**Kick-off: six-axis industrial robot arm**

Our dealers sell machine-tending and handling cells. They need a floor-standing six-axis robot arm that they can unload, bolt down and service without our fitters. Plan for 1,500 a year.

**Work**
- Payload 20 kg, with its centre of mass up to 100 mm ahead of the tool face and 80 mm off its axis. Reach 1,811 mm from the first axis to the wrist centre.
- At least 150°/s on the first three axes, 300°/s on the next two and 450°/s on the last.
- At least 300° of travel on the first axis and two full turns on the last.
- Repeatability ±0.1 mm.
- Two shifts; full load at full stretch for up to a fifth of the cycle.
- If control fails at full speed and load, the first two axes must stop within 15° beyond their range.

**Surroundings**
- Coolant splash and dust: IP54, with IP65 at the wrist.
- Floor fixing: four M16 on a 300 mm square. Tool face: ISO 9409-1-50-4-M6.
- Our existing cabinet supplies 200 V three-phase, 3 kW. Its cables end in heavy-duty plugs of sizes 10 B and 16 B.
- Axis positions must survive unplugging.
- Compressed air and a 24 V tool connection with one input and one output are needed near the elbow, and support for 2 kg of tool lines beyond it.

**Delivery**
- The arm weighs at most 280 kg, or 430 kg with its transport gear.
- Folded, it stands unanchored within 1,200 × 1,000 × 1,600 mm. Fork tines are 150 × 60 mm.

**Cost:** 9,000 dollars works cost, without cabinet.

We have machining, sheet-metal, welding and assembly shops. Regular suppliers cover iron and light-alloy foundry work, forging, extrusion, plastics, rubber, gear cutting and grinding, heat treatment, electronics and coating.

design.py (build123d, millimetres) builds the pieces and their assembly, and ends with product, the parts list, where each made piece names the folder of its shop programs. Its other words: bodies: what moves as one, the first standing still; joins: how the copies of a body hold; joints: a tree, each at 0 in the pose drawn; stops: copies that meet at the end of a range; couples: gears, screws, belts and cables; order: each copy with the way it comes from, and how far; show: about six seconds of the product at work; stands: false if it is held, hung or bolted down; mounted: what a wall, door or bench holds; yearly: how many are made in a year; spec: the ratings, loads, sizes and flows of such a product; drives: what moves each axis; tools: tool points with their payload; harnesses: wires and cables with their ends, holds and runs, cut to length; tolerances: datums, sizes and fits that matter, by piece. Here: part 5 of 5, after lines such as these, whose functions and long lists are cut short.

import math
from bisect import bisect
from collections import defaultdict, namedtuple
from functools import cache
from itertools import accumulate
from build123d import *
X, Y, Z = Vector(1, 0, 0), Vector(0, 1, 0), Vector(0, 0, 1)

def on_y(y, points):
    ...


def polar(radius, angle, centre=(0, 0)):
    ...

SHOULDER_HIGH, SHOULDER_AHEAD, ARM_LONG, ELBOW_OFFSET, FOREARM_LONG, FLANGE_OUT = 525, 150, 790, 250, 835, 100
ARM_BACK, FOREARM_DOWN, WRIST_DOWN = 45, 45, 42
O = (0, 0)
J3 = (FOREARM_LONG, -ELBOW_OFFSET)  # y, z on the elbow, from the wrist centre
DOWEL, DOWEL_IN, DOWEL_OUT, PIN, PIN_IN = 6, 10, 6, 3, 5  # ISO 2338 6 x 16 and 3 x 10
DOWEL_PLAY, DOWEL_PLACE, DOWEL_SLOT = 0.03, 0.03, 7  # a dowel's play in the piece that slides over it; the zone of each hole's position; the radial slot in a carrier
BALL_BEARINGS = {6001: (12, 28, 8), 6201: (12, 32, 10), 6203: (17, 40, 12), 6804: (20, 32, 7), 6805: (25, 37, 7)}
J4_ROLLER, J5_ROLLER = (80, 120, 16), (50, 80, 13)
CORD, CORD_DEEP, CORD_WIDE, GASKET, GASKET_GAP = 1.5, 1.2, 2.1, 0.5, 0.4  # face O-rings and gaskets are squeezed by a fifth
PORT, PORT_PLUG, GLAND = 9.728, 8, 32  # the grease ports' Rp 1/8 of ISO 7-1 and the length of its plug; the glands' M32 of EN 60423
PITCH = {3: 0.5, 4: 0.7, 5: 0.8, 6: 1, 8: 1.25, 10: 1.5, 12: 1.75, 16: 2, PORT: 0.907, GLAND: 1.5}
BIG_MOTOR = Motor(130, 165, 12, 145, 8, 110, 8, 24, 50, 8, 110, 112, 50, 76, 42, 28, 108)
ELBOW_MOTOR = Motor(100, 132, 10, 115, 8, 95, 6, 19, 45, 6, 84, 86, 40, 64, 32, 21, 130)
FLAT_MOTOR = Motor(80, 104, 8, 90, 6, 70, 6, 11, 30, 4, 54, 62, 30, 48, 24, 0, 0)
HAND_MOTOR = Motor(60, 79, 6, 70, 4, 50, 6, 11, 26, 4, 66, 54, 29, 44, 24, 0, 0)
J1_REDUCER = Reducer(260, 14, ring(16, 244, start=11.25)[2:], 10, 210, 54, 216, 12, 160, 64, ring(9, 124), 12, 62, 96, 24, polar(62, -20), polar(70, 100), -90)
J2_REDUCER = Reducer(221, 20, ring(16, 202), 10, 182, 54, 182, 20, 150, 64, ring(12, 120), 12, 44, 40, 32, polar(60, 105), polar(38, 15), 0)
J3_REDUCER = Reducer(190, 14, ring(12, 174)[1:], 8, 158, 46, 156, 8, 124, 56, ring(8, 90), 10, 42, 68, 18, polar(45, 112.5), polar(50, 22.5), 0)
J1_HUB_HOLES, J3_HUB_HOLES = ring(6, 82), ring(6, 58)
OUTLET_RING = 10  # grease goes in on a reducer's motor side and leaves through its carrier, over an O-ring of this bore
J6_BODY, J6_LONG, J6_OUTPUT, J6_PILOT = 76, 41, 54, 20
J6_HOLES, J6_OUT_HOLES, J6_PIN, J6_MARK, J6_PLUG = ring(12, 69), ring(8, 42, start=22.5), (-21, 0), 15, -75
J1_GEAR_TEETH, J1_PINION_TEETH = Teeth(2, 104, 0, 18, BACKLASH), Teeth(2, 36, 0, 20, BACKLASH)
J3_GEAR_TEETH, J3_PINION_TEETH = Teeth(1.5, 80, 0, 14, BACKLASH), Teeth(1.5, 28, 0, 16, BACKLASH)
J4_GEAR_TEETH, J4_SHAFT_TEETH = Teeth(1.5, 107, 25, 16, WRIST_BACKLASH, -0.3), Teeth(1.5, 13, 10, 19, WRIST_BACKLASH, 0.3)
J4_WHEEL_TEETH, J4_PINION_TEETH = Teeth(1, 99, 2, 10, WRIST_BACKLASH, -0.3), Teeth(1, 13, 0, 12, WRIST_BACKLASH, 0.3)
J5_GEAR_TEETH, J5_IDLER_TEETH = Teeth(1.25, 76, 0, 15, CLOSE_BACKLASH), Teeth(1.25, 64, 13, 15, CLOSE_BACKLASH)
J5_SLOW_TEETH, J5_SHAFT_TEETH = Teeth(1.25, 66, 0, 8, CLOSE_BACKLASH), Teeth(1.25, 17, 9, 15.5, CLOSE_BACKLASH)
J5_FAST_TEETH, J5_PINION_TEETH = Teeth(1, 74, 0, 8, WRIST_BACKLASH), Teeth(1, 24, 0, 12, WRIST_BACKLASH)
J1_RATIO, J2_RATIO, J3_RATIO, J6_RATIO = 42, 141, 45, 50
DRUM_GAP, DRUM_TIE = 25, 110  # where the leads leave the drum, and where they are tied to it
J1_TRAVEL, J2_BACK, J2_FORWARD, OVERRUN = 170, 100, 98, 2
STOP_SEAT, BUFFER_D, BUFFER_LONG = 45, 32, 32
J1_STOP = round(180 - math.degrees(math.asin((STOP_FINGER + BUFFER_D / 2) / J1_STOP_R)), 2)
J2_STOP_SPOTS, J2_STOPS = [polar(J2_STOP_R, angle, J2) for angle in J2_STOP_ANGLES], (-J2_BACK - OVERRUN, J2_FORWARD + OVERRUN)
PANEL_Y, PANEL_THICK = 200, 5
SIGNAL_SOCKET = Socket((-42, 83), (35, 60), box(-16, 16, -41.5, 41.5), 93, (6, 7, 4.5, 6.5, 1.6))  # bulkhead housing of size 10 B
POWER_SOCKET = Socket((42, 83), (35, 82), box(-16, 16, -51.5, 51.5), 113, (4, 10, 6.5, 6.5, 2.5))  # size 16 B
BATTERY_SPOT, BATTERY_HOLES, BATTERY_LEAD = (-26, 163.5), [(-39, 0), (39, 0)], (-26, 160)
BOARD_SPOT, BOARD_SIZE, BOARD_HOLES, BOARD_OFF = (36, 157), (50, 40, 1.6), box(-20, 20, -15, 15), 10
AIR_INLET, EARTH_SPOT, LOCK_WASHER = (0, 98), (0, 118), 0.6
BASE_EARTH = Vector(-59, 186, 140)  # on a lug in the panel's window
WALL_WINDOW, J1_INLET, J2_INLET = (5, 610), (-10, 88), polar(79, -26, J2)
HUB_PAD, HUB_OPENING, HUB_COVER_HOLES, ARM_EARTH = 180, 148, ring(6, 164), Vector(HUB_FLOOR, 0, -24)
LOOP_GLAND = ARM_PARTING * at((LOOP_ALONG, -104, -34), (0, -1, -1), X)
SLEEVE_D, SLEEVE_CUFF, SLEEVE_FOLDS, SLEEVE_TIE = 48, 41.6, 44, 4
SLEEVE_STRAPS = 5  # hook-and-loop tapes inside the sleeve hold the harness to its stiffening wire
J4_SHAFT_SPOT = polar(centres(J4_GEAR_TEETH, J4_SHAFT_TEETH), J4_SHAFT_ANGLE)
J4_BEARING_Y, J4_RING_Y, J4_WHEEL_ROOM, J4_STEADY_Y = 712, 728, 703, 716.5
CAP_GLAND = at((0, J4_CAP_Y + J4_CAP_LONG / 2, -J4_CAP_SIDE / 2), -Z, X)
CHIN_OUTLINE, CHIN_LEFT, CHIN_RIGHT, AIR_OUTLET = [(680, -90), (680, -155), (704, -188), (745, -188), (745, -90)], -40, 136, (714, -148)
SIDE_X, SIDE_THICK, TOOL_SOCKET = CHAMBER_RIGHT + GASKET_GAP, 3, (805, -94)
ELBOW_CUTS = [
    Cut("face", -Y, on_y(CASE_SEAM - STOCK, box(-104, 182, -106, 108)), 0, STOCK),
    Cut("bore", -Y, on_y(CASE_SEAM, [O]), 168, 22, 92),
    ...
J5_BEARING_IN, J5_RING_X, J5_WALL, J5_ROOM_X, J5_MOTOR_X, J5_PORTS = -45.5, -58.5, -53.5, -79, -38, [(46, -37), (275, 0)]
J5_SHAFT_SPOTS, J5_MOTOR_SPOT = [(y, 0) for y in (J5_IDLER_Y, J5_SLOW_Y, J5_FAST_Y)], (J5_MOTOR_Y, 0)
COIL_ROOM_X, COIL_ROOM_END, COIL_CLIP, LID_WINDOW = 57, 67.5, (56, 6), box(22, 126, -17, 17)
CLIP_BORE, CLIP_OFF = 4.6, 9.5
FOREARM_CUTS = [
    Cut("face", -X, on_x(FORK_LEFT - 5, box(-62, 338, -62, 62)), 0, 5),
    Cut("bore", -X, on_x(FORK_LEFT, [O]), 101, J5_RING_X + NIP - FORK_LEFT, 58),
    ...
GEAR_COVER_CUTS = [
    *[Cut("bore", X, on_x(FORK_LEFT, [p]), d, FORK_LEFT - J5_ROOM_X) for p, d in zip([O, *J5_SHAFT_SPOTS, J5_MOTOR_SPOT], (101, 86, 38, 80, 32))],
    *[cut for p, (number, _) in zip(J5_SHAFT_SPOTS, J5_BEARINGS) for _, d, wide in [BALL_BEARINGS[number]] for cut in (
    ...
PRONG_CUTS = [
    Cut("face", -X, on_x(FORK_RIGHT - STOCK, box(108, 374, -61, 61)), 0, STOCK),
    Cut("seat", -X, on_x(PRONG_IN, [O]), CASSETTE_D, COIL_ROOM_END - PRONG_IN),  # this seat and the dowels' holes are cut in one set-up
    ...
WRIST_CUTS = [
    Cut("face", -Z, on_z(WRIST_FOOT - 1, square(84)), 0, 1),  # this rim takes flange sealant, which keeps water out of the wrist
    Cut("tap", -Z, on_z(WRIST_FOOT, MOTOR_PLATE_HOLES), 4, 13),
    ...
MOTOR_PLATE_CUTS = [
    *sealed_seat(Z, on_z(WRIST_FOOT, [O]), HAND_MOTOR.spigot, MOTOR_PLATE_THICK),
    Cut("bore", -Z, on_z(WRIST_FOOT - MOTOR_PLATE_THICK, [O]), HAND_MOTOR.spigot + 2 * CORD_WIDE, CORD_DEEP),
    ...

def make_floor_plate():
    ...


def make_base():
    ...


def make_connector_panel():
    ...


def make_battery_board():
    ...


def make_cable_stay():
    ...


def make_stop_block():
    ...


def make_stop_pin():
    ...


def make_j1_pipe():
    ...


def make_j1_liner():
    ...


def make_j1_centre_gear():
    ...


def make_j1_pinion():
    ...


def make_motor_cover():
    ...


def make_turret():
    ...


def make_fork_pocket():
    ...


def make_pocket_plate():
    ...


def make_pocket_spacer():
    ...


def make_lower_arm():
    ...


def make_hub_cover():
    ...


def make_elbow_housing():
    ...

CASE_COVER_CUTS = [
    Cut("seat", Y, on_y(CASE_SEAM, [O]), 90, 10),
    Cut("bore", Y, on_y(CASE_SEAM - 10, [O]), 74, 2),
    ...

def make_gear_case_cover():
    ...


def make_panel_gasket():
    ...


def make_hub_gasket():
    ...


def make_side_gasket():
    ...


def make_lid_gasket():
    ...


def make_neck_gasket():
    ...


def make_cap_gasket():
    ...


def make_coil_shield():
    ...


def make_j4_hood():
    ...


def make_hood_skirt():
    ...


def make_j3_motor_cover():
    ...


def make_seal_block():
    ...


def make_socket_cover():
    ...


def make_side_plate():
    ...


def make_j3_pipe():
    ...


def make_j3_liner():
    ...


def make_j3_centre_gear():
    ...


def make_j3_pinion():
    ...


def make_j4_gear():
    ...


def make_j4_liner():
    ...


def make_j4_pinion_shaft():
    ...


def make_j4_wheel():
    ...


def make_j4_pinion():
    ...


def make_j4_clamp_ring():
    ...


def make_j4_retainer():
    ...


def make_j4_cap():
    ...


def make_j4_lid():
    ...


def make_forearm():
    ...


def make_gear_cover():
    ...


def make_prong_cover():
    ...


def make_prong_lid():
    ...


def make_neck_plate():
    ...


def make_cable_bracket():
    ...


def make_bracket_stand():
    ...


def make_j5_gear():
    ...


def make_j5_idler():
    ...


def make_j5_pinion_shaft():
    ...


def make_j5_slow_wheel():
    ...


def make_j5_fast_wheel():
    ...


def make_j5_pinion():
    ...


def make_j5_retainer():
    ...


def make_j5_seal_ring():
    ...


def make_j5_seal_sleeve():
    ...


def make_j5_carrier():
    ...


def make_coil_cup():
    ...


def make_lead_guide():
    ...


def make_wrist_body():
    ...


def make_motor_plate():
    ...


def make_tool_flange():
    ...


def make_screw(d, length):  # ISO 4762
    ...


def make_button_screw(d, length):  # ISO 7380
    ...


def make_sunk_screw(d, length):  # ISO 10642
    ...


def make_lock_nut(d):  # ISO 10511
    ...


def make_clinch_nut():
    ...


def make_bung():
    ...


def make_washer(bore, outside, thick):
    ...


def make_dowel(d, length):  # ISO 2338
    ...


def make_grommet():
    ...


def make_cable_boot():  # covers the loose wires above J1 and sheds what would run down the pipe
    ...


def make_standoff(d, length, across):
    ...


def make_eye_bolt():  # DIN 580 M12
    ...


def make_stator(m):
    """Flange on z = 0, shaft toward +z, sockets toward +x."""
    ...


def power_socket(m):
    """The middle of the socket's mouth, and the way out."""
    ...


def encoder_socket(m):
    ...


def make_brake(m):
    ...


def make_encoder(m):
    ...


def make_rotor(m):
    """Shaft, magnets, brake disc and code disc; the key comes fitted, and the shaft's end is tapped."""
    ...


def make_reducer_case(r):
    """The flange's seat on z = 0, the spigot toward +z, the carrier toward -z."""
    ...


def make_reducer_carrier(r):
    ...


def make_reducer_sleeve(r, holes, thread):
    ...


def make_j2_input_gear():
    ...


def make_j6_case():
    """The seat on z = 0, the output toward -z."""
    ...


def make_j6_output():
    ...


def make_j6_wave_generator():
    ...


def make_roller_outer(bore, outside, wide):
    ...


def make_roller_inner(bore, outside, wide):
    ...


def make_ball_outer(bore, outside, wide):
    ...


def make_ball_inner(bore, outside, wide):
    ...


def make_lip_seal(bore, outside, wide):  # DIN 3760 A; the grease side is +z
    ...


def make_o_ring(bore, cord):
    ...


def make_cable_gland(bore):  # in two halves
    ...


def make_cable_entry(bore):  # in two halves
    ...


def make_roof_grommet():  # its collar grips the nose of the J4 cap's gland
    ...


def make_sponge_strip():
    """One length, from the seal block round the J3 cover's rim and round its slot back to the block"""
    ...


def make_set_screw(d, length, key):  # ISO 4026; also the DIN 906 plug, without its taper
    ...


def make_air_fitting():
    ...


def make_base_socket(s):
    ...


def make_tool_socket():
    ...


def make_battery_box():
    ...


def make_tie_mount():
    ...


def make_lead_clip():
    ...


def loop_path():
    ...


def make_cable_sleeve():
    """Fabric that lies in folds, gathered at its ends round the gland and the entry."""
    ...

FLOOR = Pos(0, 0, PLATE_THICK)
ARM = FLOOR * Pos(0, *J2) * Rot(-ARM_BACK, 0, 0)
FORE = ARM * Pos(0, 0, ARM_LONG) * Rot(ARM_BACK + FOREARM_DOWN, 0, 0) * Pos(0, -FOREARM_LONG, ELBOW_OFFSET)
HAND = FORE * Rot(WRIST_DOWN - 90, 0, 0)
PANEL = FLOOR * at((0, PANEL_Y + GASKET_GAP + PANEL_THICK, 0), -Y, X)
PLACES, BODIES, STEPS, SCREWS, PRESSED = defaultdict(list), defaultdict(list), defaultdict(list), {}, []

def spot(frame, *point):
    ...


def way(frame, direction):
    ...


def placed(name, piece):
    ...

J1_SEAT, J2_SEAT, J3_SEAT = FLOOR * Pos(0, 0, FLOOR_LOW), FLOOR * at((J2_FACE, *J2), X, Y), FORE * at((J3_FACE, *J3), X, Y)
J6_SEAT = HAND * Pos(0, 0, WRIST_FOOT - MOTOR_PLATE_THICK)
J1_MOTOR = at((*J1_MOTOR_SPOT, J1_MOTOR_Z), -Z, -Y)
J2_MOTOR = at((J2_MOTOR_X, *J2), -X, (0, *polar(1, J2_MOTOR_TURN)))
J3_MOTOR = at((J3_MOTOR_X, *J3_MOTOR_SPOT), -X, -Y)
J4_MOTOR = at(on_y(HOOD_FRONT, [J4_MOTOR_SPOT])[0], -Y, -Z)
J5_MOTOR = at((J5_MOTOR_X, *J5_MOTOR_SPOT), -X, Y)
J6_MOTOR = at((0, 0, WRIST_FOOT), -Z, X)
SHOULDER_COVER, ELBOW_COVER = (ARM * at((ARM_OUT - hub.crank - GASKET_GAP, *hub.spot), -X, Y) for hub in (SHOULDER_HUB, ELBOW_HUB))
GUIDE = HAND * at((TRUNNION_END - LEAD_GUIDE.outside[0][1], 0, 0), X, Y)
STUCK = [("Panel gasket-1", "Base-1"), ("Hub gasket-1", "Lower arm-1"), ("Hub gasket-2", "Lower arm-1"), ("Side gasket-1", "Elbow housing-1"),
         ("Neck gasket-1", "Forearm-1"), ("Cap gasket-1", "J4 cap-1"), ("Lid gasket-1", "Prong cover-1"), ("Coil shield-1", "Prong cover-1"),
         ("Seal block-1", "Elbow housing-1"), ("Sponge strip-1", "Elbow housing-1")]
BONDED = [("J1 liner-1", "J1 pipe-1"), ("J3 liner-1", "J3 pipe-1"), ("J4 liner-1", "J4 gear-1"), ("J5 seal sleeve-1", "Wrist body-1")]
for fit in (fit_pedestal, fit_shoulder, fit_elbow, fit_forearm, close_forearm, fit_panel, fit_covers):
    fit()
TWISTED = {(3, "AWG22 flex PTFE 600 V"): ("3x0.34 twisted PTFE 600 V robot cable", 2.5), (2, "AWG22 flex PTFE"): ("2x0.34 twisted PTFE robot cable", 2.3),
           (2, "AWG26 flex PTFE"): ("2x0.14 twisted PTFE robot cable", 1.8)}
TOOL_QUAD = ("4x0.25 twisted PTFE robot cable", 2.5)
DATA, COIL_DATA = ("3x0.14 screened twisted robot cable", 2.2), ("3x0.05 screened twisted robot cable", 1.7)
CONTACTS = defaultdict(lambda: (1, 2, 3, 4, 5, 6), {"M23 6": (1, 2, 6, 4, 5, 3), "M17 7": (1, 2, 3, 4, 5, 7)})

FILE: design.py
def harness():
    arm, fore, wrist, cells = sets = [{"name": name, "after": after, "ends": {}, "holds": {}, "wires": [], "cables": []}
                                      for name, after in (("Arm", "Panel gasket-1"), ("Forearm", "Neck gasket-1"), ("Wrist", "Lead guide-1"), ("Cells", "Battery board-1"))]

    def end(loom, name, on, by, frame, point, out, **more):
        loom["ends"][name] = {"on": on, "by": by, "at": spot(frame, *point), "out": way(frame, out), **more}

    def hold(loom, name, frame, point, along, **more):
        loom["holds"][name] = {"at": spot(frame, *point), "along": way(frame, along), **more}

    def led(frame, *points):
        return [spot(frame, *p) for p in points]

    def cable(loom, stock, cores, pins):
        first, last = (name.split(".")[0] for name in pins[0])
        loom["cables"].append({"kind": stock[0], "d": stock[1], "from": first, "to": last,
                               "cores": [[net, a.split(".")[1], b.split(".")[1], *core] for (net, *core), (a, b) in zip(cores, pins)]})

    def plug_pair(name, near, far, by, link, point, out, **more):
        for loom, other, hand in ((near, far, 1), (far, near, -1)):
            loom["ends"][name] = {"by": by, "at": spot(FORE, *point), "out": way(FORE, out * hand), "row": way(FORE, Z), "body": link, "mates": f"{other['name']}.{name}", **more}

    for name, copy, s, pins, amps, size in (("power", "Power socket-1", POWER_SOCKET, 41, 16, "16 B"), ("signal", "Base socket-1", SIGNAL_SOCKET, 42, 10, "10 B")):
        end(arm, name, "Connector panel-1", f"heavy-duty {pins}", PANEL, (*s.spot, 12), Z, drawn=copy, amps=amps, keyed=f"housing size {size}")
    arm["ends"]["earth star"] = {"by": "splice", "at": spot(FLOOR, 22, 158, 84), "along": way(FLOOR, Vector(-1, -1, 0).normalized())}
    end(arm, "base earth", "Earth screw-1", "ring M5", FLOOR, BASE_EARTH + Y * LOCK_WASHER, X, row=way(FLOOR, Y))
    end(arm, "panel earth", "Earth screw-3", "ring M5", PANEL, (*EARTH_SPOT, PANEL_THICK + LOCK_WASHER), Y, row=way(PANEL, Z))
    end(arm, "arm earth", "Earth screw-2", "ring M5", ARM, ARM_EARTH - X * LOCK_WASHER, Y, row=way(ARM, -X))
    end(arm, "air in", "Air fitting-2", "fitting", PANEL, (*AIR_INLET, 14), Z)
    end(arm, "air out", "Air fitting-1", "fitting", FORE, (CHIN_RIGHT - 15, *AIR_OUTLET), -X)
    end(arm, "tool", "Tool socket-1", "M8 4", FORE, (SIDE_X + SIDE_THICK - 10, *TOOL_SOCKET), -X, row=way(FORE, Y))
    arm["ends"]["backup"] = {"board": "Battery board-1", "ref": "J2"}
    for axis, y in (("J5", 762), ("J6", 785)):
        plug_pair(f"{axis} power link", arm, fore, "M12 power 6", "elbow", (80, y, -122), X, keyed=f"coding {axis[1]}")
        plug_pair(f"{axis} encoder link", arm, fore, "M12 8", "elbow", (80, y, -98), X, keyed=f"coding {axis[1]}")
    plug_pair("wrist power", fore, wrist, "Micro-Fit 2x3", "forearm", (62.5, 100, 8), Y, after="@prong")
    plug_pair("wrist encoder", fore, wrist, "Micro-Fit 2x4", "forearm", (62.5, 100, -7), Y, after="@prong")
    end(wrist, "motor", "Hand motor stator-1", "lead", HAND, (HAND_MOTOR.square / 2, 0, 0), X)

    motors = [("Large", 1, BIG_MOTOR, FLOOR * J1_MOTOR, "M23 6", "AWG14", 12, 0.9, [arm]), ("Large", 2, BIG_MOTOR, FLOOR * J2_MOTOR, "M23 6", "AWG14", 12, 0.9, [arm]),
              ("Elbow", 1, ELBOW_MOTOR, FORE * J3_MOTOR, "M17 7", "AWG18", 5, 0.6, [arm]), ("Flat", 1, FLAT_MOTOR, FORE * J4_MOTOR, "M12 power 6", "AWG22", 2, 0.4, [arm]),
              ("Flat", 2, FLAT_MOTOR, FORE * J5_MOTOR, "M12 power 6", "AWG22", 2, 0.4, [arm, fore]), ("Hand", 1, HAND_MOTOR, HAND * J6_MOTOR, "lead", "AWG22", 1.2, 0.3, [arm, fore, wrist])]
    for k, (size, copy, m, seat, plug, gauge, amps, brake_amps, looms) in enumerate(motors):
        axis = f"J{k + 1}"
        if m is not HAND_MOTOR:
            cap = PLACES[f"{size} motor encoder"][copy - 1]
            end(looms[-1], f"{axis} power", f"{size} motor {'stator' if m.socket else 'brake'}-{copy}", plug, seat, *power_socket(m), row=way(seat, Y), keyed=f"coding {k + 1}")
            end(looms[-1], f"{axis} encoder", f"{size} motor encoder-{copy}", "M12 8" if m.socket else "M8 8", cap, *encoder_socket(m), row=way(cap, Y), keyed=f"coding {k + 1}")

        def legs(source, kind, pin):
            """Harness, first and last pin of each length between the base and the motor."""
            contact = CONTACTS[plug][pin - 1] if kind == "power" else pin
            last = f"motor.{pin + 6 * (kind == 'encoder')}" if m is HAND_MOTOR else f"{axis} {kind}.{contact}"
            stops = [source, *[f"{axis} {kind} link.{pin}", f"wrist {kind}.{pin}"][:len(looms) - 1], last]
            return zip(looms, stops, stops[1:])

        def twisted(kind, pin, socket, number, cores, single):
            """Cores that are twisted together from the base to the motor; the heavy phases and, but for the data, the leads in the J5 coil stay single."""
            for ways in zip(*[legs(f"{socket}.{number + n}", kind, pin + n) for n in range(len(cores))]):
                loom = ways[0][0]
                if single and (loom is wrist or (len(cores), single) not in TWISTED):
                    loom["wires"] += [[net, a, b, f"{single} {colour}", load] for (net, colour, load), (_, a, b) in zip(cores, ways)]
                else:
                    cable(loom, TWISTED[len(cores), single] if single else COIL_DATA if loom is wrist else DATA, cores, [(a, b) for _, a, b in ways])

        phase, brake, fine = f"{gauge} flex PTFE 600 V", "AWG22 flex PTFE", "AWG26 flex PTFE"
        twisted("power", 1, "power", 3 * k + 1, [(f"{axis}_{net}", colour, amps) for net, colour in (("U", "red"), ("V", "white"), ("W", "black"))], phase)
        for loom, first, last in legs("earth star.1", "power", 6):
            loom["wires"].append(["PE", first, last, f"{phase} green-yellow"])
        twisted("power", 4, "power", 21 + 2 * k, [(f"{axis}_BRAKE_24V", "orange", brake_amps), (f"{axis}_BRAKE_0V", "blue", brake_amps)], brake)
        twisted("encoder", 1, "signal", 5 * k + 1, [("+5V", "red", 0.08), ("0V", "black", 0.08)], fine)
        twisted("encoder", 3, "backup", 2 * k + 3, [("VBAT", "violet", 0.001), ("BAT_0V", "brown", 0.001)], fine)
        # the third core is the screen's drain wire
        twisted("encoder", 5, "signal", 5 * k + 3, [(f"{axis}_DATA_P", "white", 0.02), (f"{axis}_DATA_N", "green", 0.02), ("SCREEN", "grey", 0)], None)
    arm["ends"]["J1 encoder"]["exit"] = way(FLOOR, Z)
    arm["ends"]["J4 encoder"]["exit"] = way(FORE, Vector(1, -1, 0).normalized())
    cable(arm, TOOL_QUAD, [("TOOL_24V", "brown", 1), ("TOOL_IN", "white", 0.01), ("TOOL_0V", "blue", 1), ("TOOL_OUT", "black", 0.2)], [(f"signal.{31 + n}", f"tool.{n + 1}") for n in range(4)])
    arm["wires"] += [["BAT_SENSE", "backup.1", "signal.35", "AWG26 flex PTFE yellow", 0.001], ["BAT_0V", "backup.2", "signal.36", "AWG26 flex PTFE brown", 0.001],
                     *[["PE", "earth star.1", to, f"{gauge} flex PTFE 600 V green-yellow"] for to, gauge in (("power.41", "AWG14"), ("base earth.1", "AWG14"), ("panel earth.1", "AWG14"), ("arm earth.1", "AWG18"))]]
    arm["cables"].append({"kind": "PU hose 3.2x2", "d": 3.2, "from": "air in", "to": "air out"})

    hold(arm, "panel tie", FLOOR, (0, 136, 87.5), -Y, tie="Cable stay-7")
    hold(arm, "turret tie", FLOOR, (0, 0.5, 520), Z, tie="Cable stay-1")
    hold(arm, "motor fork", FLOOR, (70, *WALL_WINDOW), X)
    hold(arm, "floor tie", FLOOR, (-108, 62, 386.5), -X, tie="Cable stay-2")
    hold(arm, "shoulder entry", SHOULDER_COVER, (0, 0, 16), -Z, by="Cable entry-1", after="Cable entry-1")
    hold(arm, "loop gland", ARM * LOOP_GLAND, (0, 0, 6), Z, by="Cable gland-1", after="Cable gland-1")
    for k in range(1, SLEEVE_STRAPS + 1):
        hold(arm, f"strap {k}", ARM * loop_path().location_at(k / (SLEEVE_STRAPS + 1)), (SLEEVE_D / 2 - 10, 0, 0), Z, by="tape", on="Cable sleeve-1", after="Cable sleeve-1")
    hold(arm, "elbow entry", ELBOW_COVER, (0, 0, 16), -Z, by="Cable entry-2", after="Cable entry-2")
    hold(arm, "elbow tie", FORE, (66, 837.5, -247), X, tie="Cable stay-3")
    hold(arm, "chamber fork", FORE, (100, 816, -165), Z)
    hold(arm, "link fork", FORE, (158, 785, -140), Z)
    links = [f"{axis} {kind} link" for axis in ("J5", "J6") for kind in ("power", "encoder")]
    arm["runs"] = [
        ["power", 46, "earth star", 34, "panel tie"],
        ["signal", 80, "panel tie"],
        ["air in", 80, "panel tie"],
        ["panel earth", 115, *led(FLOOR, (0, 186, 144), (0, 170, 120)), "panel tie"],
        ["base earth", 110, *led(FLOOR, (-26, 182, 130), (-10, 166, 100)), "panel tie"],
        ["backup", 100, *led(FLOOR, (25, 166, 124)), "panel tie"],
        ["panel tie", 540, *led(FLOOR, (0, 60, 96), (0, 4, 170), (0, 0, 240), (0, 0, 360)), "turret tie"],
        {"via": ["turret tie", 145, *led(FLOOR, (12, 4, 590)), "motor fork"], "cover": "braid"},
        ["motor fork", 115, *led(FLOOR, (118, -15, 594)), "J1 power"],
        {"via": ["motor fork", 205, *led(FLOOR, (108, 30, 626), (126, 95, 630)), "J1 encoder"], "cover": "braid"},
        {"via": ["motor fork", 225, *led(FLOOR, (150, -5, 608), (192, -35, 588), (188, -74, 573)), "J2 power"], "cover": "braid"},
        ["motor fork", 195, *led(FLOOR, (140, 4, 596), (166, -14, 560), (167, -36, 530)), "J2 encoder"],
        {"via": ["turret tie", 375, *led(FLOOR, (0, 14, 568), (0, 56, 576), (-2, 76, 520), (-18, 76, 432), (-56, 67, 390)), "floor tie"], "cover": "braid"},
        {"via": ["floor tie", 515, *led(FLOOR, (-200, 52, 384), (-258, -40, 386), (-272, -135, 416), (-308, -160, 470), (-292, -152, 518)), "shoulder entry"], "cover": "grey sleeve"},
        {"via": ["shoulder entry", 760, *led(ARM, (-180, 0, 14), (-174, -4, 90), (-208, -30, 400), (-238, -56, 570), (-232, -72, 628)), "loop gland"], "cover": "braid"},
        {"via": ["loop gland", 114, "strap 1", 103, "strap 2", 116, "strap 3", 116, "strap 4", 105, "strap 5", 110, "elbow entry"], "cover": "grey sleeve"},
        ["elbow entry", 386, *led(FORE, (-205, *J3), (-90, *J3)), "elbow tie"],
        ["shoulder entry", 125, *led(ARM, (-186, 14, -12), (-162, 36, -22)), "arm earth"],
        ["elbow tie", 140, *led(FORE, (104, 840, -250), (126, 868, -268), (114, 892, -286)), "J3 power"],
        ["elbow tie", 165, *led(FORE, (110, 838, -246), (146, 872, -248), (141, 906, -250)), "J3 encoder"],
        ["elbow tie", 110, *led(FORE, (95, 824, -228)), "chamber fork"],
        ["chamber fork", 115, "J4 power"],
        ["chamber fork", 175, *led(FORE, (126, 812, -95), (138, 814, -55)), "J4 encoder"],
        ["chamber fork", 105, *led(FORE, (104, 818, -120), (118, 808, -96)), "tool"],
        ["chamber fork", 185, *led(FORE, (86, 808, -144), (62, 775, -152), (62, 735, -150), (90, 714, -148)), "air out"],
        ["chamber fork", 95, *led(FORE, (120, 808, -146), (142, 796, -160)), "link fork"],
        *[["link fork", 55 if "power" in link else 70, link] for link in links],
    ]

    hold(fore, "cap gland", FORE * CAP_GLAND, (0, 0, 10), -Z, by="Cap gland-1", after="Cap gland-1")
    hold(fore, "neck tie", FORE, (0.5, 478, 12.3), -Y, tie="Cable stay-6")
    hold(fore, "fork tie", FORE, (20, 292, 17.5), -Y, tie="Cable stay-5")
    hold(fore, "prong fork", FORE, (62.5, 150, 0), -Y)
    fore["runs"] = [
        *[[link, 85 if "power" in link else 65, "cap gland"] for link in links],
        ["cap gland", 345, *led(FORE, (0, 766, -10), (0, 730, 0), (0, 620, 0)), "neck tie"],
        ["neck tie", 175, *led(FORE, (4, 380, 2)), "J5 power"],
        {"via": ["neck tie", 220, *led(FORE, (2, 380, -10), (24, 338, -16), (48, 322, -8)), "J5 encoder"], "cover": "braid"},
        {"via": ["neck tie", 205, "fork tie", 185, *led(FORE, (30, 272, 27), (52, 240, 34), (62, 186, 10)), "prong fork"], "cover": "braid"},
        ["prong fork", 45, "wrist power"],
        ["prong fork", 45, "wrist encoder"],
    ]

    # The J6 leads cross J5 in a flat coil, which winds and unwinds like a clock spring. It is laid in its open cup, and its tail is led out through the prong's window.
    hold(wrist, "drum tie", GUIDE, (*polar(14.5, DRUM_TIE), 23.5), Vector(*polar(1, DRUM_TIE + 90)), tie="Lead guide-1")
    hold(wrist, "coil clip", FORE, (COIL_ROOM_X + CLIP_BORE / 2 + 1, COIL_CLIP[0], COIL_CLIP[1] - CLIP_OFF), Y, by="Lead clip-1", after="@prong")
    coil = [(62.3, *polar(16 + 0.6 * k, WRIST_DOWN - 45 + DRUM_TIE + 45 * k)) for k in range(21)]
    wrist["runs"] = [["motor", 54, *led(GUIDE, (-2, -3, 13), (4, -2, 21.5), (10, 5, 23), (5, 13.5, 23.5)), "drum tie"],
                     ["drum tie", 385, *led(FORE, *coil), "coil clip"], ["coil clip", 38, "wrist power"], ["coil clip", 36, "wrist encoder"]]

    end(cells, "box", "Battery box-1", "lead", PANEL, (*BATTERY_LEAD, PANEL_THICK + 1), Z)
    cells["ends"]["board"] = {"board": "Battery board-1", "ref": "J1"}
    cells["runs"] = [["box", 99, *led(PANEL, (-20, 161, 36), (4, 159, 48)), "board"]]
    cells["wires"] = [["CELLS", "box.1", "board.1", "AWG24 red", 0.001], ["BAT_0V", "box.2", "board.2", "AWG24 black", 0.001]]
    return sets


# ================================================================ what each piece is
YELLOW, YELLOW_PLASTIC, GREY, BLACK = "#f2cf0a paint", "#f2cf0a plastic", "#85817e paint", "black paint"
A356, ALU, GEAR_STEEL, C45, S235, DC01 = "aluminium A356", "aluminium 6061-T6", "case-hardening steel 16MnCr5", "steel C45", "mild steel S235", "steel DC01"
MADE = [
    ("cast iron", GREY, ["Base"]),
    ("ductile iron", YELLOW, ["Turret", "Lower arm"]),
    (A356, YELLOW, ["Elbow housing", "Forearm", "Prong cover", "Wrist body"]),
    (ALU, YELLOW, ["Gear case cover", "Gear cover", "J4 cap", "J5 carrier"]),
    ("ABS", YELLOW_PLASTIC, ["Motor cover", "J3 motor cover", "Socket cover"]),
    (S235, BLACK, ["Floor plate", "Fork pocket", "Pocket plate"]),
    (S235, GREY, ["Connector panel"]),
    (S235, YELLOW, ["Hub cover"]),
    (DC01, YELLOW, ["J4 hood", "Hood skirt", "Side plate", "Prong lid", "Neck plate", "J4 lid"]),
    ("structural steel S355", YELLOW, ["Cable bracket", "Bracket stand"]),
    ("wear steel 450 HB", GREY, ["Stop block"]),
    ("structural steel S355", "blackened steel", ["Stop pin"]),
    ("acetal (POM)", "white plastic", ["Lead guide", "Coil cup"]),
    ("PA6", "white plastic", ["J1 liner", "J3 liner", "J4 liner"]),
    ("PC", "clear", ["Coil shield"]),
    ("foam", "black rubber", ["Seal block"]),
    ("rubber NBR", "black rubber", ["Panel gasket", "Hub gasket", "Side gasket", "Cap gasket", "Lid gasket", "Neck gasket"]),
    (DC01, "zinc steel", ["Cable stay"]),
    (C45, "blackened steel", ["Pocket spacer", "J4 clamp ring", "J4 retainer", "J5 retainer", "Motor plate", "Tool flange"]),
    (C45, "steel", ["J1 pipe", "J3 pipe", "J5 seal ring", "J5 seal sleeve"]),
    (GEAR_STEEL, "steel", ["J1 centre gear", "J1 pinion", "J3 centre gear", "J3 pinion", "J4 gear", "J4 pinion shaft", "J4 wheel", "J4 pinion",
                           "J5 gear", "J5 idler", "J5 pinion shaft", "J5 slow wheel", "J5 fast wheel", "J5 pinion"]),
    ("FR4", "green plastic", ["Battery board"]),
]


def thread(d, start, end, male=False):
    return {"male": male, "d": d, "pitch": PITCH[d], "from": list(start), "to": list(end)}


def tapped(d, points, z0, z1):
    return [thread(d, (*p, z0), (*p, z1)) for p in points]


def stud(d, length):
    return [thread(d, (0, 0, 0), (0, 0, -length), True)]


def bought(name, material, finish, grams, threads=()):
    return {"bought": name, "material": material, "finish": finish, "grams": grams, **({"threads": list(threads)} if threads else {})}


def motor_pieces(size, m, rating, brake, grams):
    name = f"AC servo motor 200 V {rating} at most, {m.square} mm flange, with shaft seal, 24 V holding brake of {brake} N m and absolute encoder"
    end_hole = tapped(m.key, [O], m.shaft_long, m.shaft_long - 3 * m.key)
    parts = [("stator", C45, BLACK, ()), ("rotor", C45, "steel", end_hole), ("brake", C45, BLACK, ()), ("encoder", "PA6-GF30", "#c0281e plastic", ())]
    return {f"{size} motor {part}": bought(name, material, finish, g, threads) for (part, material, finish, threads), g in zip(parts, grams)}


def reducer_pieces(axis, r, name, grams, input_threads=()):
    taps = tapped(r.tap, r.taps, -r.length, 2 * r.tap - r.length)
    parts = {f"{axis} reducer {part}": bought(name, "alloy steel 42CrMo4", "blackened steel", g, threads) for part, g, threads in zip(("case", "carrier", "input"), grams, ((), taps, input_threads))}
    return {**parts, f"{axis} O-ring": bought(f"O-ring {r.spigot - 4} x 2, NBR 70", "rubber NBR", "black rubber", 2)}


def pieces():
    j6 = f"strain wave reducer unit size 20, 25 N m, ratio {J6_RATIO}, with crossed roller bearing and seal"
    rollers = {"J4": ("crossed roller bearing 80 x 120 x 16, split outer ring, sealed on both sides, 42.1 kN", 400, 300), "J5": ("crossed roller bearing 50 x 80 x 13, split outer ring, sealed on both sides, 20.9 kN", 157, 113)}
    return {
        **{name: {"folder": name.lower().replace(" ", "_"), "material": material, "finish": finish} for material, finish, names in MADE for name in names},
        **{name: {"bought": standard, "finish": "zinc steel" if name.startswith(("Bright", "Button screw M4x12")) else "blackened steel"} for name, standard in SCREWS.items()},
        **motor_pieces("Large", BIG_MOTOR, "3 kW, 10 N m, 12 A, 4200 rpm", 12, (6000, 2400, 1300, 300)),
        **motor_pieces("Elbow", ELBOW_MOTOR, "1.2 kW, 3.8 N m, 5 A, 4000 rpm", 4.5, (2700, 1100, 700, 200)),
        **motor_pieces("Flat", FLAT_MOTOR, "400 W, 1.27 N m, 2 A, 5000 rpm", 1.3, (900, 350, 400, 100)),
        **motor_pieces("Hand", HAND_MOTOR, "200 W, 0.64 N m, 1.2 A, 5000 rpm", 1.3, (650, 250, 250, 90)),
        **reducer_pieces("J1", J1_REDUCER, f"hollow cycloidal reducer with main bearings and seal, 980 N m, ratio {J1_RATIO}", (8500, 9300, 1200), tapped(6, J1_HUB_HOLES, J1_REDUCER.hub_out, J1_REDUCER.hub_out - 16)),
        **reducer_pieces("J2", J2_REDUCER, f"cycloidal reducer with main bearings, seal and input gear, 1225 N m, ratio {J2_RATIO}", (5800, 7900, 300)),
        **reducer_pieces("J3", J3_REDUCER, f"hollow cycloidal reducer with main bearings and seal, 490 N m, ratio {J3_RATIO}", (3800, 4700, 500), tapped(5, J3_HUB_HOLES, J3_REDUCER.hub_out, J3_REDUCER.hub_out - 16)),
        "J6 reducer case": bought(j6, "alloy steel 42CrMo4", "blackened steel", 520),
        "J6 reducer output": bought(j6, "alloy steel 42CrMo4", "steel", 260, tapped(4, J6_OUT_HOLES, -J6_LONG - 1, 11 - J6_LONG)),
        "J6 reducer wave generator": bought(j6, "bearing steel 100Cr6", "steel", 110),
        **{f"Bearing {axis} {part} ring": bought(name, "bearing steel 100Cr6", "steel", g) for axis, (name, *grams) in rollers.items() for part, g in zip(("outer", "inner"), grams)},
        **{f"Bearing {number} {part} ring": {"bought": f"BEARING {number}"} for number in BALL_BEARINGS if number != 6805 for part in ("outer", "inner")},
        **{f"Bearing 6805 {part} ring": bought("ball bearing 6805-2RS, 25 x 37 x 7, sealed on both sides, greased for life", "bearing steel 100Cr6", "steel", g) for part, g in (("outer", 14), ("inner", 8))},
        **{f"{axis} lip seal": bought(f"rotary shaft seal {size}, type A, nbr", "rubber NBR", "black rubber", g) for axis, size, g in (("J1", "60 x 80 x 8", 39), ("J3", "40 x 62 x 7", 25), ("J4", "70 x 90 x 10", 52))},
        "J5 lip seal": bought("rotary shaft seal 60 x 70 x 4, thin section without spring, nbr", "rubber NBR", "black rubber", 5),
        "Prong lip seal": bought("rotary shaft seal 28 x 37 x 4, thin section without spring, nbr", "rubber NBR", "black rubber", 2),
        "Buffer": bought("rubber buffer sleeve 24 x 32 x 32, NBR 90", "rubber NBR", "black rubber", 14),
        "Cable boot": bought("slit conical cable boot for a 66 mm hole and bundles of 15 to 18 mm", "rubber NBR", "black rubber", 85),
        "Grommet": bought("blind grommet for a 26 mm hole in 3 mm sheet", "rubber NBR", "black rubber", 2),
        "Roof grommet": bought("slit sleeve grommet for a 32 mm hole in an 8 mm wall, bore 25", "rubber NBR", "black rubber", 10),
        "Sponge strip": bought("self-adhesive closed-cell CR sponge strip 8 x 6, 900 long", "foam", "black rubber", 8),
        "Eye bolt": bought("eye bolt DIN580 M12, 340 kg, steel C15E, zinc-plated", S235, "zinc steel", 163, stud(12, 20.5)),
        "Foot washer": {"bought": "ISO7089 M16"},
        "J1 shaft washer": bought("washer ISO 7094, 9 x 28 x 3", S235, "zinc steel", 13),
        "J3 shaft washer": bought("washer ISO 7094, 6.6 x 22 x 2", S235, "zinc steel", 5),
        "J5 shaft washer": bought("wide washer 4.3 x 15 x 1.2", S235, "zinc steel", 1.5),
        "Cover washer": bought("washer 5.3 x 12 x 1", S235, "zinc steel", 0.7),
        "Earth lock washer": bought("serrated lock washer DIN 6798 A, 5.3 x 10", "spring steel", "zinc steel", 0.3),
        "Earth screw": {"bought": "ISO7380 M5x8", "finish": "zinc steel"},
        **{f"O-ring {bore}": {"bought": f"ORING {bore}x{CORD}"} for bore in (10, 20, 50, 67, 70, 72, 80, 95, 110, 120)},
        "Sealing ring": bought("flat sealing ring DIN 7603 8 x 12 x 1, copper, for M8", "copper", "copper", 0.5),
        "Taper plug": bought("hexagon socket taper plug DIN 906 R1/8", "free-cutting steel 11SMnPb30", "zinc steel", 3, stud(PORT, PORT_PLUG)),
        "Set screw": {"bought": "ISO4026 M4x4"},
        "Bung": bought("tapered bung for a 9 mm hole", "rubber NBR", "black rubber", 0.5),
        "Clinch nut": {"bought": "CLINCH M5"},
        **{f"Lock nut M{d}": {"bought": f"ISO10511 M{d}"} for d in (4, 5)},
        "Dowel": {"bought": "ISO2338 6x16"},
        "Pin": {"bought": "ISO2338 3x10"},
        "Board post": bought("hexagon stand-off M3 x 10, male and female", "brass C360", "brass", 2, stud(3, 6) + tapped(3, [O], BOARD_OFF, BOARD_OFF - 7)),
        "Cover post": bought("hexagon stand-off M5 x 60, male and female", "free-cutting steel 11SMnPb30", "zinc steel", 26, stud(5, 10) + tapped(5, [O], 60, 49)),
        "Cable entry": bought("two-piece flanged cable entry for an 80 mm hole, with gasket and slit grommet for 13 to 15 mm, IP65", "PA6-GF30", "black plastic", 90),
        "Cable gland": bought("split cable gland M32 x 1.5 for bundles of 13 to 15 mm, IP67", "PA6-GF30", "black plastic", 25, stud(GLAND, 7)),
        "Cap gland": bought("split cable gland M32 x 1.5 for bundles of 7 to 9 mm, IP67", "PA6-GF30", "black plastic", 28, stud(GLAND, 7)),
        "Air fitting": bought("bulkhead push-in fitting M12 for 3.2 mm hose", "brass C360", "nickel", 40, stud(12, 14)),
        "Base socket": bought("heavy-duty panel socket size 10 B, IP65, crimp insert with 42 pins of 10 A", "aluminium A380", "dark grey paint", 180),
        "Power socket": bought("heavy-duty panel socket size 16 B, IP65, crimp insert with 40 pins of 16 A at 500 V and a leading earth contact", "aluminium A380", "dark grey paint", 240),
        "Tool socket": bought("round flange socket for tool signals, 4 pins, 2 A, IP67, with an M8 socket on its back", "aluminium A380", "nickel", 25),
        "Battery box": bought("battery box with lid, lead bush and leads, 4 x AA cells, 6 V", "ABS", "black plastic", 130),
        "Cable sleeve": bought("wire-stiffened fabric cable sleeve 48 x 780, with a hook-and-loop seam and tie cords", "fabric", "#8f8a88 fabric", 140),
        "Sleeve tie": {**bought("cable tie 4.8 x 200", "PA6", "black plastic", 1), "flexible": True},
        "Lead clip": bought("P-clip for a 4.5 mm bundle and an M4 screw", "PA6", "white plastic", 0.5),
        "Tie mount": bought("cable tie mount 14 x 14 for an M4 screw", "PA6", "white plastic", 1),
    }


def hinge(name, on, moves, frame, point, axis, span=None):
    return {"name": name, "type": "hinge", "on": on, "moves": moves, "at": spot(frame, *point), "axis": way(frame, axis), **({"range": span} if span else {})}


def joints():
    def spindle(name, on, frame, point, axis):
        return hinge(name, on, name, frame, point, axis)

    # The controller keeps these ranges. Buffers stop J1 one degree beyond and J2 two; J3 turns more than once round, so no fixed stop can serve it.
    return [
        hinge("J1", "base", "turret", J1_SEAT, (0, 0, -25), Z, [-J1_TRAVEL, J1_TRAVEL]),
        # At 115 degrees forward, loop and elbow would come down to the floor: even an overrun of 15 degrees leaves these two above it, but not the load of an outstretched arm
        hinge("J2", "turret", "lower arm", J2_SEAT, (0, 0, -25), Z, [ARM_BACK - J2_BACK, ARM_BACK + J2_FORWARD]),
        # The controller counts J3 from the horizontal, and at each angle of J2 opens only the part of the 458 degrees that is free
        hinge("J3", "lower arm", "elbow", J3_SEAT, (0, 0, -20), Z, [-318, 140]),
        # In the folded pose the cable bracket would strike the turret, so J3 lifts the forearm first.
        {**hinge("J4", "elbow", "forearm", FORE, (0, J4_BEARING_Y + 8, 0), Y, [-200, 200]), "after": {"J3": -10}},
        hinge("J5", "forearm", "wrist", FORE, (J5_RING_X + 6, 0, 0), X, [-180 - WRIST_DOWN, 180 - WRIST_DOWN]),
        hinge("J6", "wrist", "flange", J6_SEAT, (0, 0, -31), Z, [-450, 450]),
        spindle("J1 gear", "turret", J1_SEAT, (0, 0, 0), Z),
        spindle("J1 rotor", "turret", FLOOR, J1_MOTOR.position, Z),
        spindle("J2 rotor", "turret", FLOOR, J2_MOTOR.position, X),
        spindle("J3 gear", "elbow", J3_SEAT, (0, 0, 0), Z),
        spindle("J3 rotor", "elbow", FORE, J3_MOTOR.position, X),
        spindle("J4 shaft", "elbow", FORE, on_y(J4_WHEEL_ROOM, [J4_SHAFT_SPOT])[0], Y),
        spindle("J4 rotor", "elbow", FORE, J4_MOTOR.position, Y),
        *[spindle(name, "forearm", FORE, (J5_WALL, *p), X) for name, p in zip(("J5 idler", "J5 slow", "J5 fast"), J5_SHAFT_SPOTS)],
        spindle("J5 rotor", "forearm", FORE, J5_MOTOR.position, X),
        spindle("J6 rotor", "wrist", HAND, J6_MOTOR.position, Z),
    ]


def couples():
    def unit(follows, drive, ratio, *between):
        return {"follows": follows, "drive": drive, "ratio": ratio, "between": list(between), "unit": True}

    def spur(follows, drive, small, large, *between):
        return {"follows": follows, "drive": drive, "ratio": -large.count / small.count, "between": list(between)}

    return [
        unit("J1 gear", "J1", -J1_RATIO, "J1 reducer input-1", "J1 reducer carrier-1"),
        spur("J1 rotor", "J1 gear", J1_PINION_TEETH, J1_GEAR_TEETH, "J1 pinion-1", "J1 centre gear-1"),
        unit("J2 rotor", "J2", J2_RATIO, "J2 reducer input-1", "J2 reducer carrier-1"),
        unit("J3 gear", "J3", -J3_RATIO, "J3 reducer input-1", "J3 reducer carrier-1"),
        spur("J3 rotor", "J3 gear", J3_PINION_TEETH, J3_GEAR_TEETH, "J3 pinion-1", "J3 centre gear-1"),
        spur("J4 shaft", "J4", J4_SHAFT_TEETH, J4_GEAR_TEETH, "J4 pinion shaft-1", "J4 gear-1"),
        spur("J4 rotor", "J4 shaft", J4_PINION_TEETH, J4_WHEEL_TEETH, "J4 pinion-1", "J4 wheel-1"),
        spur("J5 idler", "J5", J5_IDLER_TEETH, J5_GEAR_TEETH, "J5 idler-1", "J5 gear-1"),
        spur("J5 slow", "J5 idler", J5_SHAFT_TEETH, J5_IDLER_TEETH, "J5 pinion shaft-1", "J5 idler-1"),
        spur("J5 fast", "J5 slow", J5_SHAFT_TEETH, J5_SLOW_TEETH, "J5 pinion shaft-2", "J5 slow wheel-1"),
        spur("J5 rotor", "J5 fast", J5_PINION_TEETH, J5_FAST_TEETH, "J5 pinion-1", "J5 fast wheel-1"),
        unit("J6 rotor", "J6", -J6_RATIO, "J6 reducer wave generator-1", "J6 reducer output-1"),
    ]


def tolerances():
    """Both dowels of a pair must enter their cover at once."""
    dowelled = {"Elbow housing": ELBOW_CUTS, "Gear case cover": CASE_COVER_CUTS, "Forearm": FOREARM_CUTS, "Gear cover": GEAR_COVER_CUTS,
                "Prong cover": PRONG_CUTS, "Wrist body": WRIST_CUTS, "Motor plate": MOTOR_PLATE_CUTS}
    return {name: {"features": [{"at": list(p - cut.out * cut.depth / 2), "d": cut.d, "size": "H7", "position": DOWEL_PLACE} for cut in cuts if cut.kind == "ream" for p in cut.spots]}
            for name, cuts in dowelled.items()}


def drive(joint, size, copy, rated, peak, speed):
    return {"joint": joint, "by": [f"{size} motor stator-{copy}", f"{size} motor rotor-{copy}"], "rated": rated, "peak": peak, "speed": speed, "brake": True}


if __name__ == "__main__":
    assembly = Compound(children=[
        *placed("Floor plate", make_floor_plate()),  # Floor plate
        *placed("Eye bolt", make_eye_bolt()),  # Eye bolt
        *placed("Turret", make_turret()),  # Turret
        *placed("J1 lip seal", make_lip_seal(60, 80, 8)),  # J1 lip seal
        *placed("Stop pin", make_stop_pin()),  # Stop pin
        *placed("Buffer", make_washer(23.3, BUFFER_D, BUFFER_LONG)),  # Buffer
        *placed("J1 reducer case", make_reducer_case(J1_REDUCER)),  # J1 reducer case

        *placed("J1 reducer carrier", make_reducer_carrier(J1_REDUCER)),  # J1 reducer carrier
        *placed("J1 reducer input", make_reducer_sleeve(J1_REDUCER, J1_HUB_HOLES, 6)),  # J1 reducer input
        *placed("J1 O-ring", make_o_ring(J1_REDUCER.spigot - 3.6, 2)),  # J1 O-ring
        *placed("J1 centre gear", make_j1_centre_gear()),  # J1 centre gear
        *placed("Base", make_base()),  # Base
        *placed("J1 pipe", make_j1_pipe()),  # J1 pipe
        *placed("J1 liner", make_j1_liner()),  # J1 liner
        *placed("O-ring 72", make_o_ring(72, CORD)),  # O-ring 72
        *placed("O-ring 10", make_o_ring(OUTLET_RING, CORD)),  # O-ring 10
        *placed("Stop block", make_stop_block()),  # Stop block
        *placed("Foot washer", make_washer(17, 30, 3)),  # Foot washer
        *placed("Cable stay", make_cable_stay()),  # Cable stay
        *placed("Sealing ring", make_washer(8.2, 12, 1)),  # Sealing ring
        *placed("Taper plug", make_set_screw(PORT, PORT_PLUG, 5)),  # Taper plug
        *placed("Large motor stator", make_stator(BIG_MOTOR)),  # Large motor stator
        *placed("Large motor brake", make_brake(BIG_MOTOR)),  # Large motor brake
        *placed("Large motor encoder", make_encoder(BIG_MOTOR)),  # Large motor encoder
        *placed("Large motor rotor", make_rotor(BIG_MOTOR)),  # Large motor rotor
        *placed("J1 pinion", make_j1_pinion()),  # J1 pinion
        *placed("J1 shaft washer", make_washer(9, 28, 3)),  # J1 shaft washer
        *placed("O-ring 110", make_o_ring(110, CORD)),  # O-ring 110
        *placed("J2 reducer case", make_reducer_case(J2_REDUCER)),  # J2 reducer case
        *placed("J2 reducer carrier", make_reducer_carrier(J2_REDUCER)),  # J2 reducer carrier
        *placed("J2 O-ring", make_o_ring(J2_REDUCER.spigot - 3.6, 2)),  # J2 O-ring
        *placed("J2 reducer input", make_j2_input_gear()),  # J2 reducer input
        *placed("Lower arm", make_lower_arm()),  # Lower arm
        *placed("J3 pipe", make_j3_pipe()),  # J3 pipe
        *placed("J3 liner", make_j3_liner()),  # J3 liner
        *placed("O-ring 50", make_o_ring(50, CORD)),  # O-ring 50
        *placed("Cable boot", make_cable_boot()),  # Cable boot
        *placed("Hub cover", make_hub_cover()),  # Hub cover
        *placed("Cable entry", make_cable_entry(14.4)),  # Cable entry
        *placed("Cable gland", make_cable_gland(14.4)),  # Cable gland
        *placed("Elbow housing", make_elbow_housing()),  # Elbow housing
        *placed("J3 lip seal", make_lip_seal(40, 62, 7)),  # J3 lip seal
        *placed("J3 reducer case", make_reducer_case(J3_REDUCER)),  # J3 reducer case
        *placed("J3 reducer carrier", make_reducer_carrier(J3_REDUCER)),  # J3 reducer carrier
        *placed("J3 reducer input", make_reducer_sleeve(J3_REDUCER, J3_HUB_HOLES, 5)),  # J3 reducer input
        *placed("J3 O-ring", make_o_ring(J3_REDUCER.spigot - 3.6, 2)),  # J3 O-ring
        *placed("J3 centre gear", make_j3_centre_gear()),  # J3 centre gear
        *placed("Clinch nut", make_clinch_nut()),  # Clinch nut
        *placed("Elbow motor stator", make_stator(ELBOW_MOTOR)),  # Elbow motor stator
        *placed("Elbow motor brake", make_brake(ELBOW_MOTOR)),  # Elbow motor brake
        *placed("Elbow motor encoder", make_encoder(ELBOW_MOTOR)),  # Elbow motor encoder
        *placed("Elbow motor rotor", make_rotor(ELBOW_MOTOR)),  # Elbow motor rotor
        *placed("J3 pinion", make_j3_pinion()),  # J3 pinion
        *placed("J3 shaft washer", make_washer(6.6, 22, 2)),  # J3 shaft washer
        *placed("O-ring 95", make_o_ring(95, CORD)),  # O-ring 95
        *placed("Bearing 6001 outer ring", make_ball_outer(*BALL_BEARINGS[6001])),  # Bearing 6001 outer ring
        *placed("Bearing 6001 inner ring", make_ball_inner(*BALL_BEARINGS[6001])),  # Bearing 6001 inner ring
        *placed("J4 pinion shaft", make_j4_pinion_shaft()),  # J4 pinion shaft
        *placed("J4 wheel", make_j4_wheel()),  # J4 wheel
        *placed("Bearing J4 outer ring", make_roller_outer(*J4_ROLLER)),  # Bearing J4 outer ring
        *placed("Bearing J4 inner ring", make_roller_inner(*J4_ROLLER)),  # Bearing J4 inner ring
        *placed("J4 retainer", make_j4_retainer()),  # J4 retainer
        *placed("O-ring 120", make_o_ring(120, CORD)),  # O-ring 120
        *placed("J4 cap", make_j4_cap()),  # J4 cap
        *placed("O-ring 80", make_o_ring(80, CORD)),  # O-ring 80
        *placed("Cap gland", make_cable_gland(8.8)),  # Cap gland
        *placed("Roof grommet", make_roof_grommet()),  # Roof grommet
        *placed("Cap gasket", make_cap_gasket()),  # Cap gasket
        *placed("J4 lid", make_j4_lid()),  # J4 lid
        *placed("J4 gear", make_j4_gear()),  # J4 gear
        *placed("Dowel", make_dowel(DOWEL, DOWEL_IN + DOWEL_OUT)),  # Dowel
        *placed("Gear case cover", make_gear_case_cover()),  # Gear case cover
        *placed("J4 lip seal", make_lip_seal(70, 90, 10)),  # J4 lip seal
        *placed("Flat motor stator", make_stator(FLAT_MOTOR)),  # Flat motor stator
        *placed("Flat motor brake", make_brake(FLAT_MOTOR)),  # Flat motor brake
        *placed("Flat motor encoder", make_encoder(FLAT_MOTOR)),  # Flat motor encoder
        *placed("Flat motor rotor", make_rotor(FLAT_MOTOR)),  # Flat motor rotor
        *placed("J4 pinion", make_j4_pinion()),  # J4 pinion
        *placed("Bearing 6804 outer ring", make_ball_outer(*BALL_BEARINGS[6804])),  # Bearing 6804 outer ring
        *placed("Bearing 6804 inner ring", make_ball_inner(*BALL_BEARINGS[6804])),  # Bearing 6804 inner ring
        *placed("O-ring 70", make_o_ring(70, CORD)),  # O-ring 70
        *placed("Forearm", make_forearm()),  # Forearm
        *placed("J4 clamp ring", make_j4_clamp_ring()),  # J4 clamp ring
        *placed("J4 liner", make_j4_liner()),  # J4 liner
        *placed("Bearing J5 outer ring", make_roller_outer(*J5_ROLLER)),  # Bearing J5 outer ring
        *placed("Bearing J5 inner ring", make_roller_inner(*J5_ROLLER)),  # Bearing J5 inner ring
        *placed("J5 retainer", make_j5_retainer()),  # J5 retainer
        *placed("J5 lip seal", make_lip_seal(60, 70, 4)),  # J5 lip seal
        *placed("J5 seal ring", make_j5_seal_ring()),  # J5 seal ring
        *placed("Motor plate", make_motor_plate()),  # Motor plate
        *placed("Hand motor stator", make_stator(HAND_MOTOR)),  # Hand motor stator
        *placed("Hand motor brake", make_brake(HAND_MOTOR)),  # Hand motor brake
        *placed("Hand motor encoder", make_encoder(HAND_MOTOR)),  # Hand motor encoder
        *placed("Hand motor rotor", make_rotor(HAND_MOTOR)),  # Hand motor rotor
        *placed("J6 reducer case", make_j6_case()),  # J6 reducer case
        *placed("J6 reducer output", make_j6_output()),  # J6 reducer output
        *placed("J6 reducer wave generator", make_j6_wave_generator()),  # J6 reducer wave generator
        *placed("Tool flange", make_tool_flange()),  # Tool flange
        *placed("Pin", make_dowel(PIN, 2 * PIN_IN)),  # Pin
        *placed("O-ring 20", make_o_ring(J6_PILOT, CORD)),  # O-ring 20
        *placed("Wrist body", make_wrist_body()),  # Wrist body
        *placed("J5 seal sleeve", make_j5_seal_sleeve()),  # J5 seal sleeve
        *placed("J5 carrier", make_j5_carrier()),  # J5 carrier
        *placed("Coil cup", make_coil_cup()),  # Coil cup
        *placed("Prong lip seal", make_lip_seal(28, 37, 4)),  # Prong lip seal
        *placed("O-ring 67", make_o_ring(67.3, CORD)),  # O-ring 67
        *placed("Lead guide", make_lead_guide()),  # Lead guide
        *placed("J5 gear", make_j5_gear()),  # J5 gear
        *placed("Bearing 6201 outer ring", make_ball_outer(*BALL_BEARINGS[6201])),  # Bearing 6201 outer ring
        *placed("Bearing 6201 inner ring", make_ball_inner(*BALL_BEARINGS[6201])),  # Bearing 6201 inner ring
        *placed("Bearing 6203 outer ring", make_ball_outer(*BALL_BEARINGS[6203])),  # Bearing 6203 outer ring
        *placed("Bearing 6203 inner ring", make_ball_inner(*BALL_BEARINGS[6203])),  # Bearing 6203 inner ring
        *placed("J5 pinion shaft", make_j5_pinion_shaft()),  # J5 pinion shaft
        *placed("J5 slow wheel", make_j5_slow_wheel()),  # J5 slow wheel
        *placed("J5 idler", make_j5_idler()),  # J5 idler
        *placed("J5 fast wheel", make_j5_fast_wheel()),  # J5 fast wheel
        *placed("J5 pinion", make_j5_pinion()),  # J5 pinion
        *placed("J5 shaft washer", make_washer(4.3, 15, 1.2)),  # J5 shaft washer
        *placed("Gear cover", make_gear_cover()),  # Gear cover
        *placed("Bearing 6805 outer ring", make_ball_outer(*BALL_BEARINGS[6805])),  # Bearing 6805 outer ring
        *placed("Bearing 6805 inner ring", make_ball_inner(*BALL_BEARINGS[6805])),  # Bearing 6805 inner ring
        *placed("Air fitting", make_air_fitting()),  # Air fitting
        *placed("Connector panel", make_connector_panel()),  # Connector panel
        *placed("Base socket", make_base_socket(SIGNAL_SOCKET)),  # Base socket
        *placed("Power socket", make_base_socket(POWER_SOCKET)),  # Power socket
        *placed("Panel gasket", make_panel_gasket()),  # Panel gasket
        *placed("Battery box", make_battery_box()),  # Battery box
        *placed("Board post", make_standoff(3, BOARD_OFF, 5.5)),  # Board post
        *placed("Battery board", make_battery_board()),  # Battery board
        *placed("Earth lock washer", make_washer(5.3, 10, LOCK_WASHER)),  # Earth lock washer
        *placed("Earth screw", make_button_screw(5, 8)),  # Earth screw
        *placed("Cable sleeve", make_cable_sleeve()),  # Cable sleeve
        *placed("Sleeve tie", make_washer(SLEEVE_D - 2.2, SLEEVE_D + 0.4, 4.8)),  # Sleeve tie
        *placed("Hub gasket", make_hub_gasket()),  # Hub gasket
        *placed("Bung", make_bung()),  # Bung
        *placed("Motor cover", make_motor_cover()),  # Motor cover
        *placed("Cover washer", make_washer(5.3, 12, 1)),  # Cover washer
        *placed("Seal block", make_seal_block()),  # Seal block
        *placed("Sponge strip", make_sponge_strip()),  # Sponge strip
        *placed("J3 motor cover", make_j3_motor_cover()),  # J3 motor cover
        *placed("J4 hood", make_j4_hood()),  # J4 hood
        *placed("Hood skirt", make_hood_skirt()),  # Hood skirt
        *placed("Side gasket", make_side_gasket()),  # Side gasket
        *placed("Side plate", make_side_plate()),  # Side plate
        *placed("Tool socket", make_tool_socket()),  # Tool socket
        *placed("Cover post", make_standoff(5, 60, 8)),  # Cover post
        *placed("Lock nut M5", make_lock_nut(5)),  # Lock nut M5
        *placed("Socket cover", make_socket_cover()),  # Socket cover
        *placed("Prong cover", make_prong_cover()),  # Prong cover
        *placed("Coil shield", make_coil_shield()),  # Coil shield
        *placed("Set screw", make_set_screw(4, 4, 2)),  # Set screw
        *placed("Lead clip", make_lead_clip()),  # Lead clip
        *placed("Prong lid", make_prong_lid()),  # Prong lid
        *placed("Lid gasket", make_lid_gasket()),  # Lid gasket
        *placed("Neck plate", make_neck_plate()),  # Neck plate
        *placed("Neck gasket", make_neck_gasket()),  # Neck gasket
        *placed("Grommet", make_grommet()),  # Grommet
        *placed("Bracket stand", make_bracket_stand()),  # Bracket stand
        *placed("Cable bracket", make_cable_bracket()),  # Cable bracket
        *placed("Tie mount", make_tie_mount()),  # Tie mount
        *placed("Lock nut M4", make_lock_nut(4)),  # Lock nut M4
        *placed("Pocket spacer", make_pocket_spacer()),  # Pocket spacer
        *placed("Fork pocket", make_fork_pocket()),  # Fork pocket
        *placed("Pocket plate", make_pocket_plate()),  # Pocket plate
        *placed("Bright screw M4x10", make_screw(4, 10)),  # Bright screw M4x10
        *placed("Bright screw M4x12", make_screw(4, 12)),  # Bright screw M4x12
        *placed("Button screw M4x8", make_button_screw(4, 8)),  # Button screw M4x8
        *placed("Button screw M4x12", make_button_screw(4, 12)),  # Button screw M4x12
        *placed("Button screw M5x10", make_button_screw(5, 10)),  # Button screw M5x10
        *placed("Button screw M5x12", make_button_screw(5, 12)),  # Button screw M5x12
        *placed("Button screw M6x16", make_button_screw(6, 16)),  # Button screw M6x16
        *placed("Screw M3x6", make_screw(3, 6)),  # Screw M3x6
        *placed("Screw M4x8", make_screw(4, 8)),  # Screw M4x8
        *placed("Screw M4x12", make_screw(4, 12)),  # Screw M4x12
        *placed("Screw M4x16", make_screw(4, 16)),  # Screw M4x16
        *placed("Screw M4x20", make_screw(4, 20)),  # Screw M4x20
        *placed("Screw M4x45", make_screw(4, 45)),  # Screw M4x45
        *placed("Screw M4x50", make_screw(4, 50)),  # Screw M4x50
        *placed("Screw M5x6", make_screw(5, 6)),  # Screw M5x6
        *placed("Screw M5x8", make_screw(5, 8)),  # Screw M5x8
        *placed("Screw M5x10", make_screw(5, 10)),  # Screw M5x10
        *placed("Screw M5x12", make_screw(5, 12)),  # Screw M5x12
        *placed("Screw M5x16", make_screw(5, 16)),  # Screw M5x16
        *placed("Screw M5x25", make_screw(5, 25)),  # Screw M5x25
        *placed("Screw M5x40", make_screw(5, 40)),  # Screw M5x40
        *placed("Screw M5x50", make_screw(5, 50)),  # Screw M5x50
        *placed("Screw M6x20", make_screw(6, 20)),  # Screw M6x20
        *placed("Screw M6x25", make_screw(6, 25)),  # Screw M6x25
        *placed("Screw M6x30", make_screw(6, 30)),  # Screw M6x30
        *placed("Screw M8x10", make_screw(8, 10)),  # Screw M8x10
        *placed("Screw M8x20", make_screw(8, 20)),  # Screw M8x20
        *placed("Screw M8x25", make_screw(8, 25)),  # Screw M8x25
        *placed("Screw M8x30", make_screw(8, 30)),  # Screw M8x30
        *placed("Screw M8x120", make_screw(8, 120)),  # Screw M8x120
        *placed("Screw M10x30", make_screw(10, 30)),  # Screw M10x30
        *placed("Screw M10x35", make_screw(10, 35)),  # Screw M10x35
        *placed("Screw M12x30", make_screw(12, 30)),  # Screw M12x30
        *placed("Screw M12x35", make_screw(12, 35)),  # Screw M12x35
        *placed("Screw M12x40", make_screw(12, 40)),  # Screw M12x40
        *placed("Screw M12x45", make_screw(12, 45)),  # Screw M12x45
        *placed("Screw M12x70", make_screw(12, 70)),  # Screw M12x70
        *placed("Screw M16x45", make_screw(16, 45)),  # Screw M16x45
        *placed("Sunk screw M3x12", make_sunk_screw(3, 12)),  # Sunk screw M3x12
    ])

product = {
    "name": "Six-axis industrial robot arm, 20 kg at 1811 mm",
    "yearly": 1500,
    "pieces": pieces(),
    "bodies": dict(BODIES),
    # Wheels are pressed on warm, at 150 C; the sleeve is tied round its gland and its entry
    "joins": [[*pair, "press"] for pair in PRESSED] + [[*pair, "glue"] for pair in STUCK + BONDED]
    + [["Cable sleeve-1", "Cable gland-1", "tie"], ["Cable sleeve-1", "Cable entry-2", "tie"], ["Sleeve tie-1", "Cable sleeve-1", "tie"]],
    "stops": [*[{"joint": "J1", "at": hand * J1_STOP, "between": ["Buffer-1", "Stop block-1"]} for hand in (-1, 1)],
              *[{"joint": "J2", "at": ARM_BACK + stop, "between": ["Lower arm-1", f"Buffer-{k}"]} for k, stop in enumerate(J2_STOPS, 2)]],
    "joints": joints(),
    "couples": couples(),
    # Motor torque times ratio and efficiency, but no more than the reducer or the teeth bear.
    "drives": [drive("J1", "Large", 1, 970, 2450, 195), drive("J2", "Large", 2, 1130, 3060, 175), drive("J3", "Elbow", 1, 390, 1170, 180),
               drive("J4", "Flat", 1, 75, 200, 360), drive("J5", "Flat", 2, 61, 110, 360), drive("J6", "Hand", 1, 24, 44, 550)],
    "tools": [{"on": "Tool flange-1", "at": spot(HAND, 0, 0, -FLANGE_OUT), "payload_kg": 20}],
    "harnesses": harness(),
    "tolerances": tolerances(),
    # Screws go in to torque with thread locker, which also seals those that reach a gear room; the rooms are then greased through their ports
    "order": STEPS["robot"],
    "show": [
        {"move": {"J1": -55, "J2": 55, "J3": -85, "J5": 33}, "seconds": 1.4},
        {"move": {"J2": 95, "J3": -110, "J5": 18, "J6": 90}, "seconds": 0.9},
        {"move": {"J1": 10, "J2": 50, "J3": -105, "J4": 90, "J5": -20, "J6": 240}, "seconds": 1.2},
        {"move": {"J1": 70, "J2": 90, "J3": -100, "J4": 0, "J5": 13, "J6": -240}, "seconds": 1.4},
        {"move": {"J1": 0, "J2": 0, "J3": 0, "J5": 0, "J6": 0}, "seconds": 1.4},
    ],
    # The floor plate is a transport stand with no anchors, on which the folded robot stands free; for work the fork pockets
    # come off and the same four bolts hold the foot on a plate that is anchored in concrete
    "stands": False,
    "mounted": ["Floor plate-1"],
    # 250 kg of robot, 125 of floor plate and 11 of fork pockets; the watts are those of the cabinet's supply.
    "spec": {"grams": 386000, "volts": 200, "watts": 3000, "mates": [["Tool flange-1", "PCD 50"]]},
}
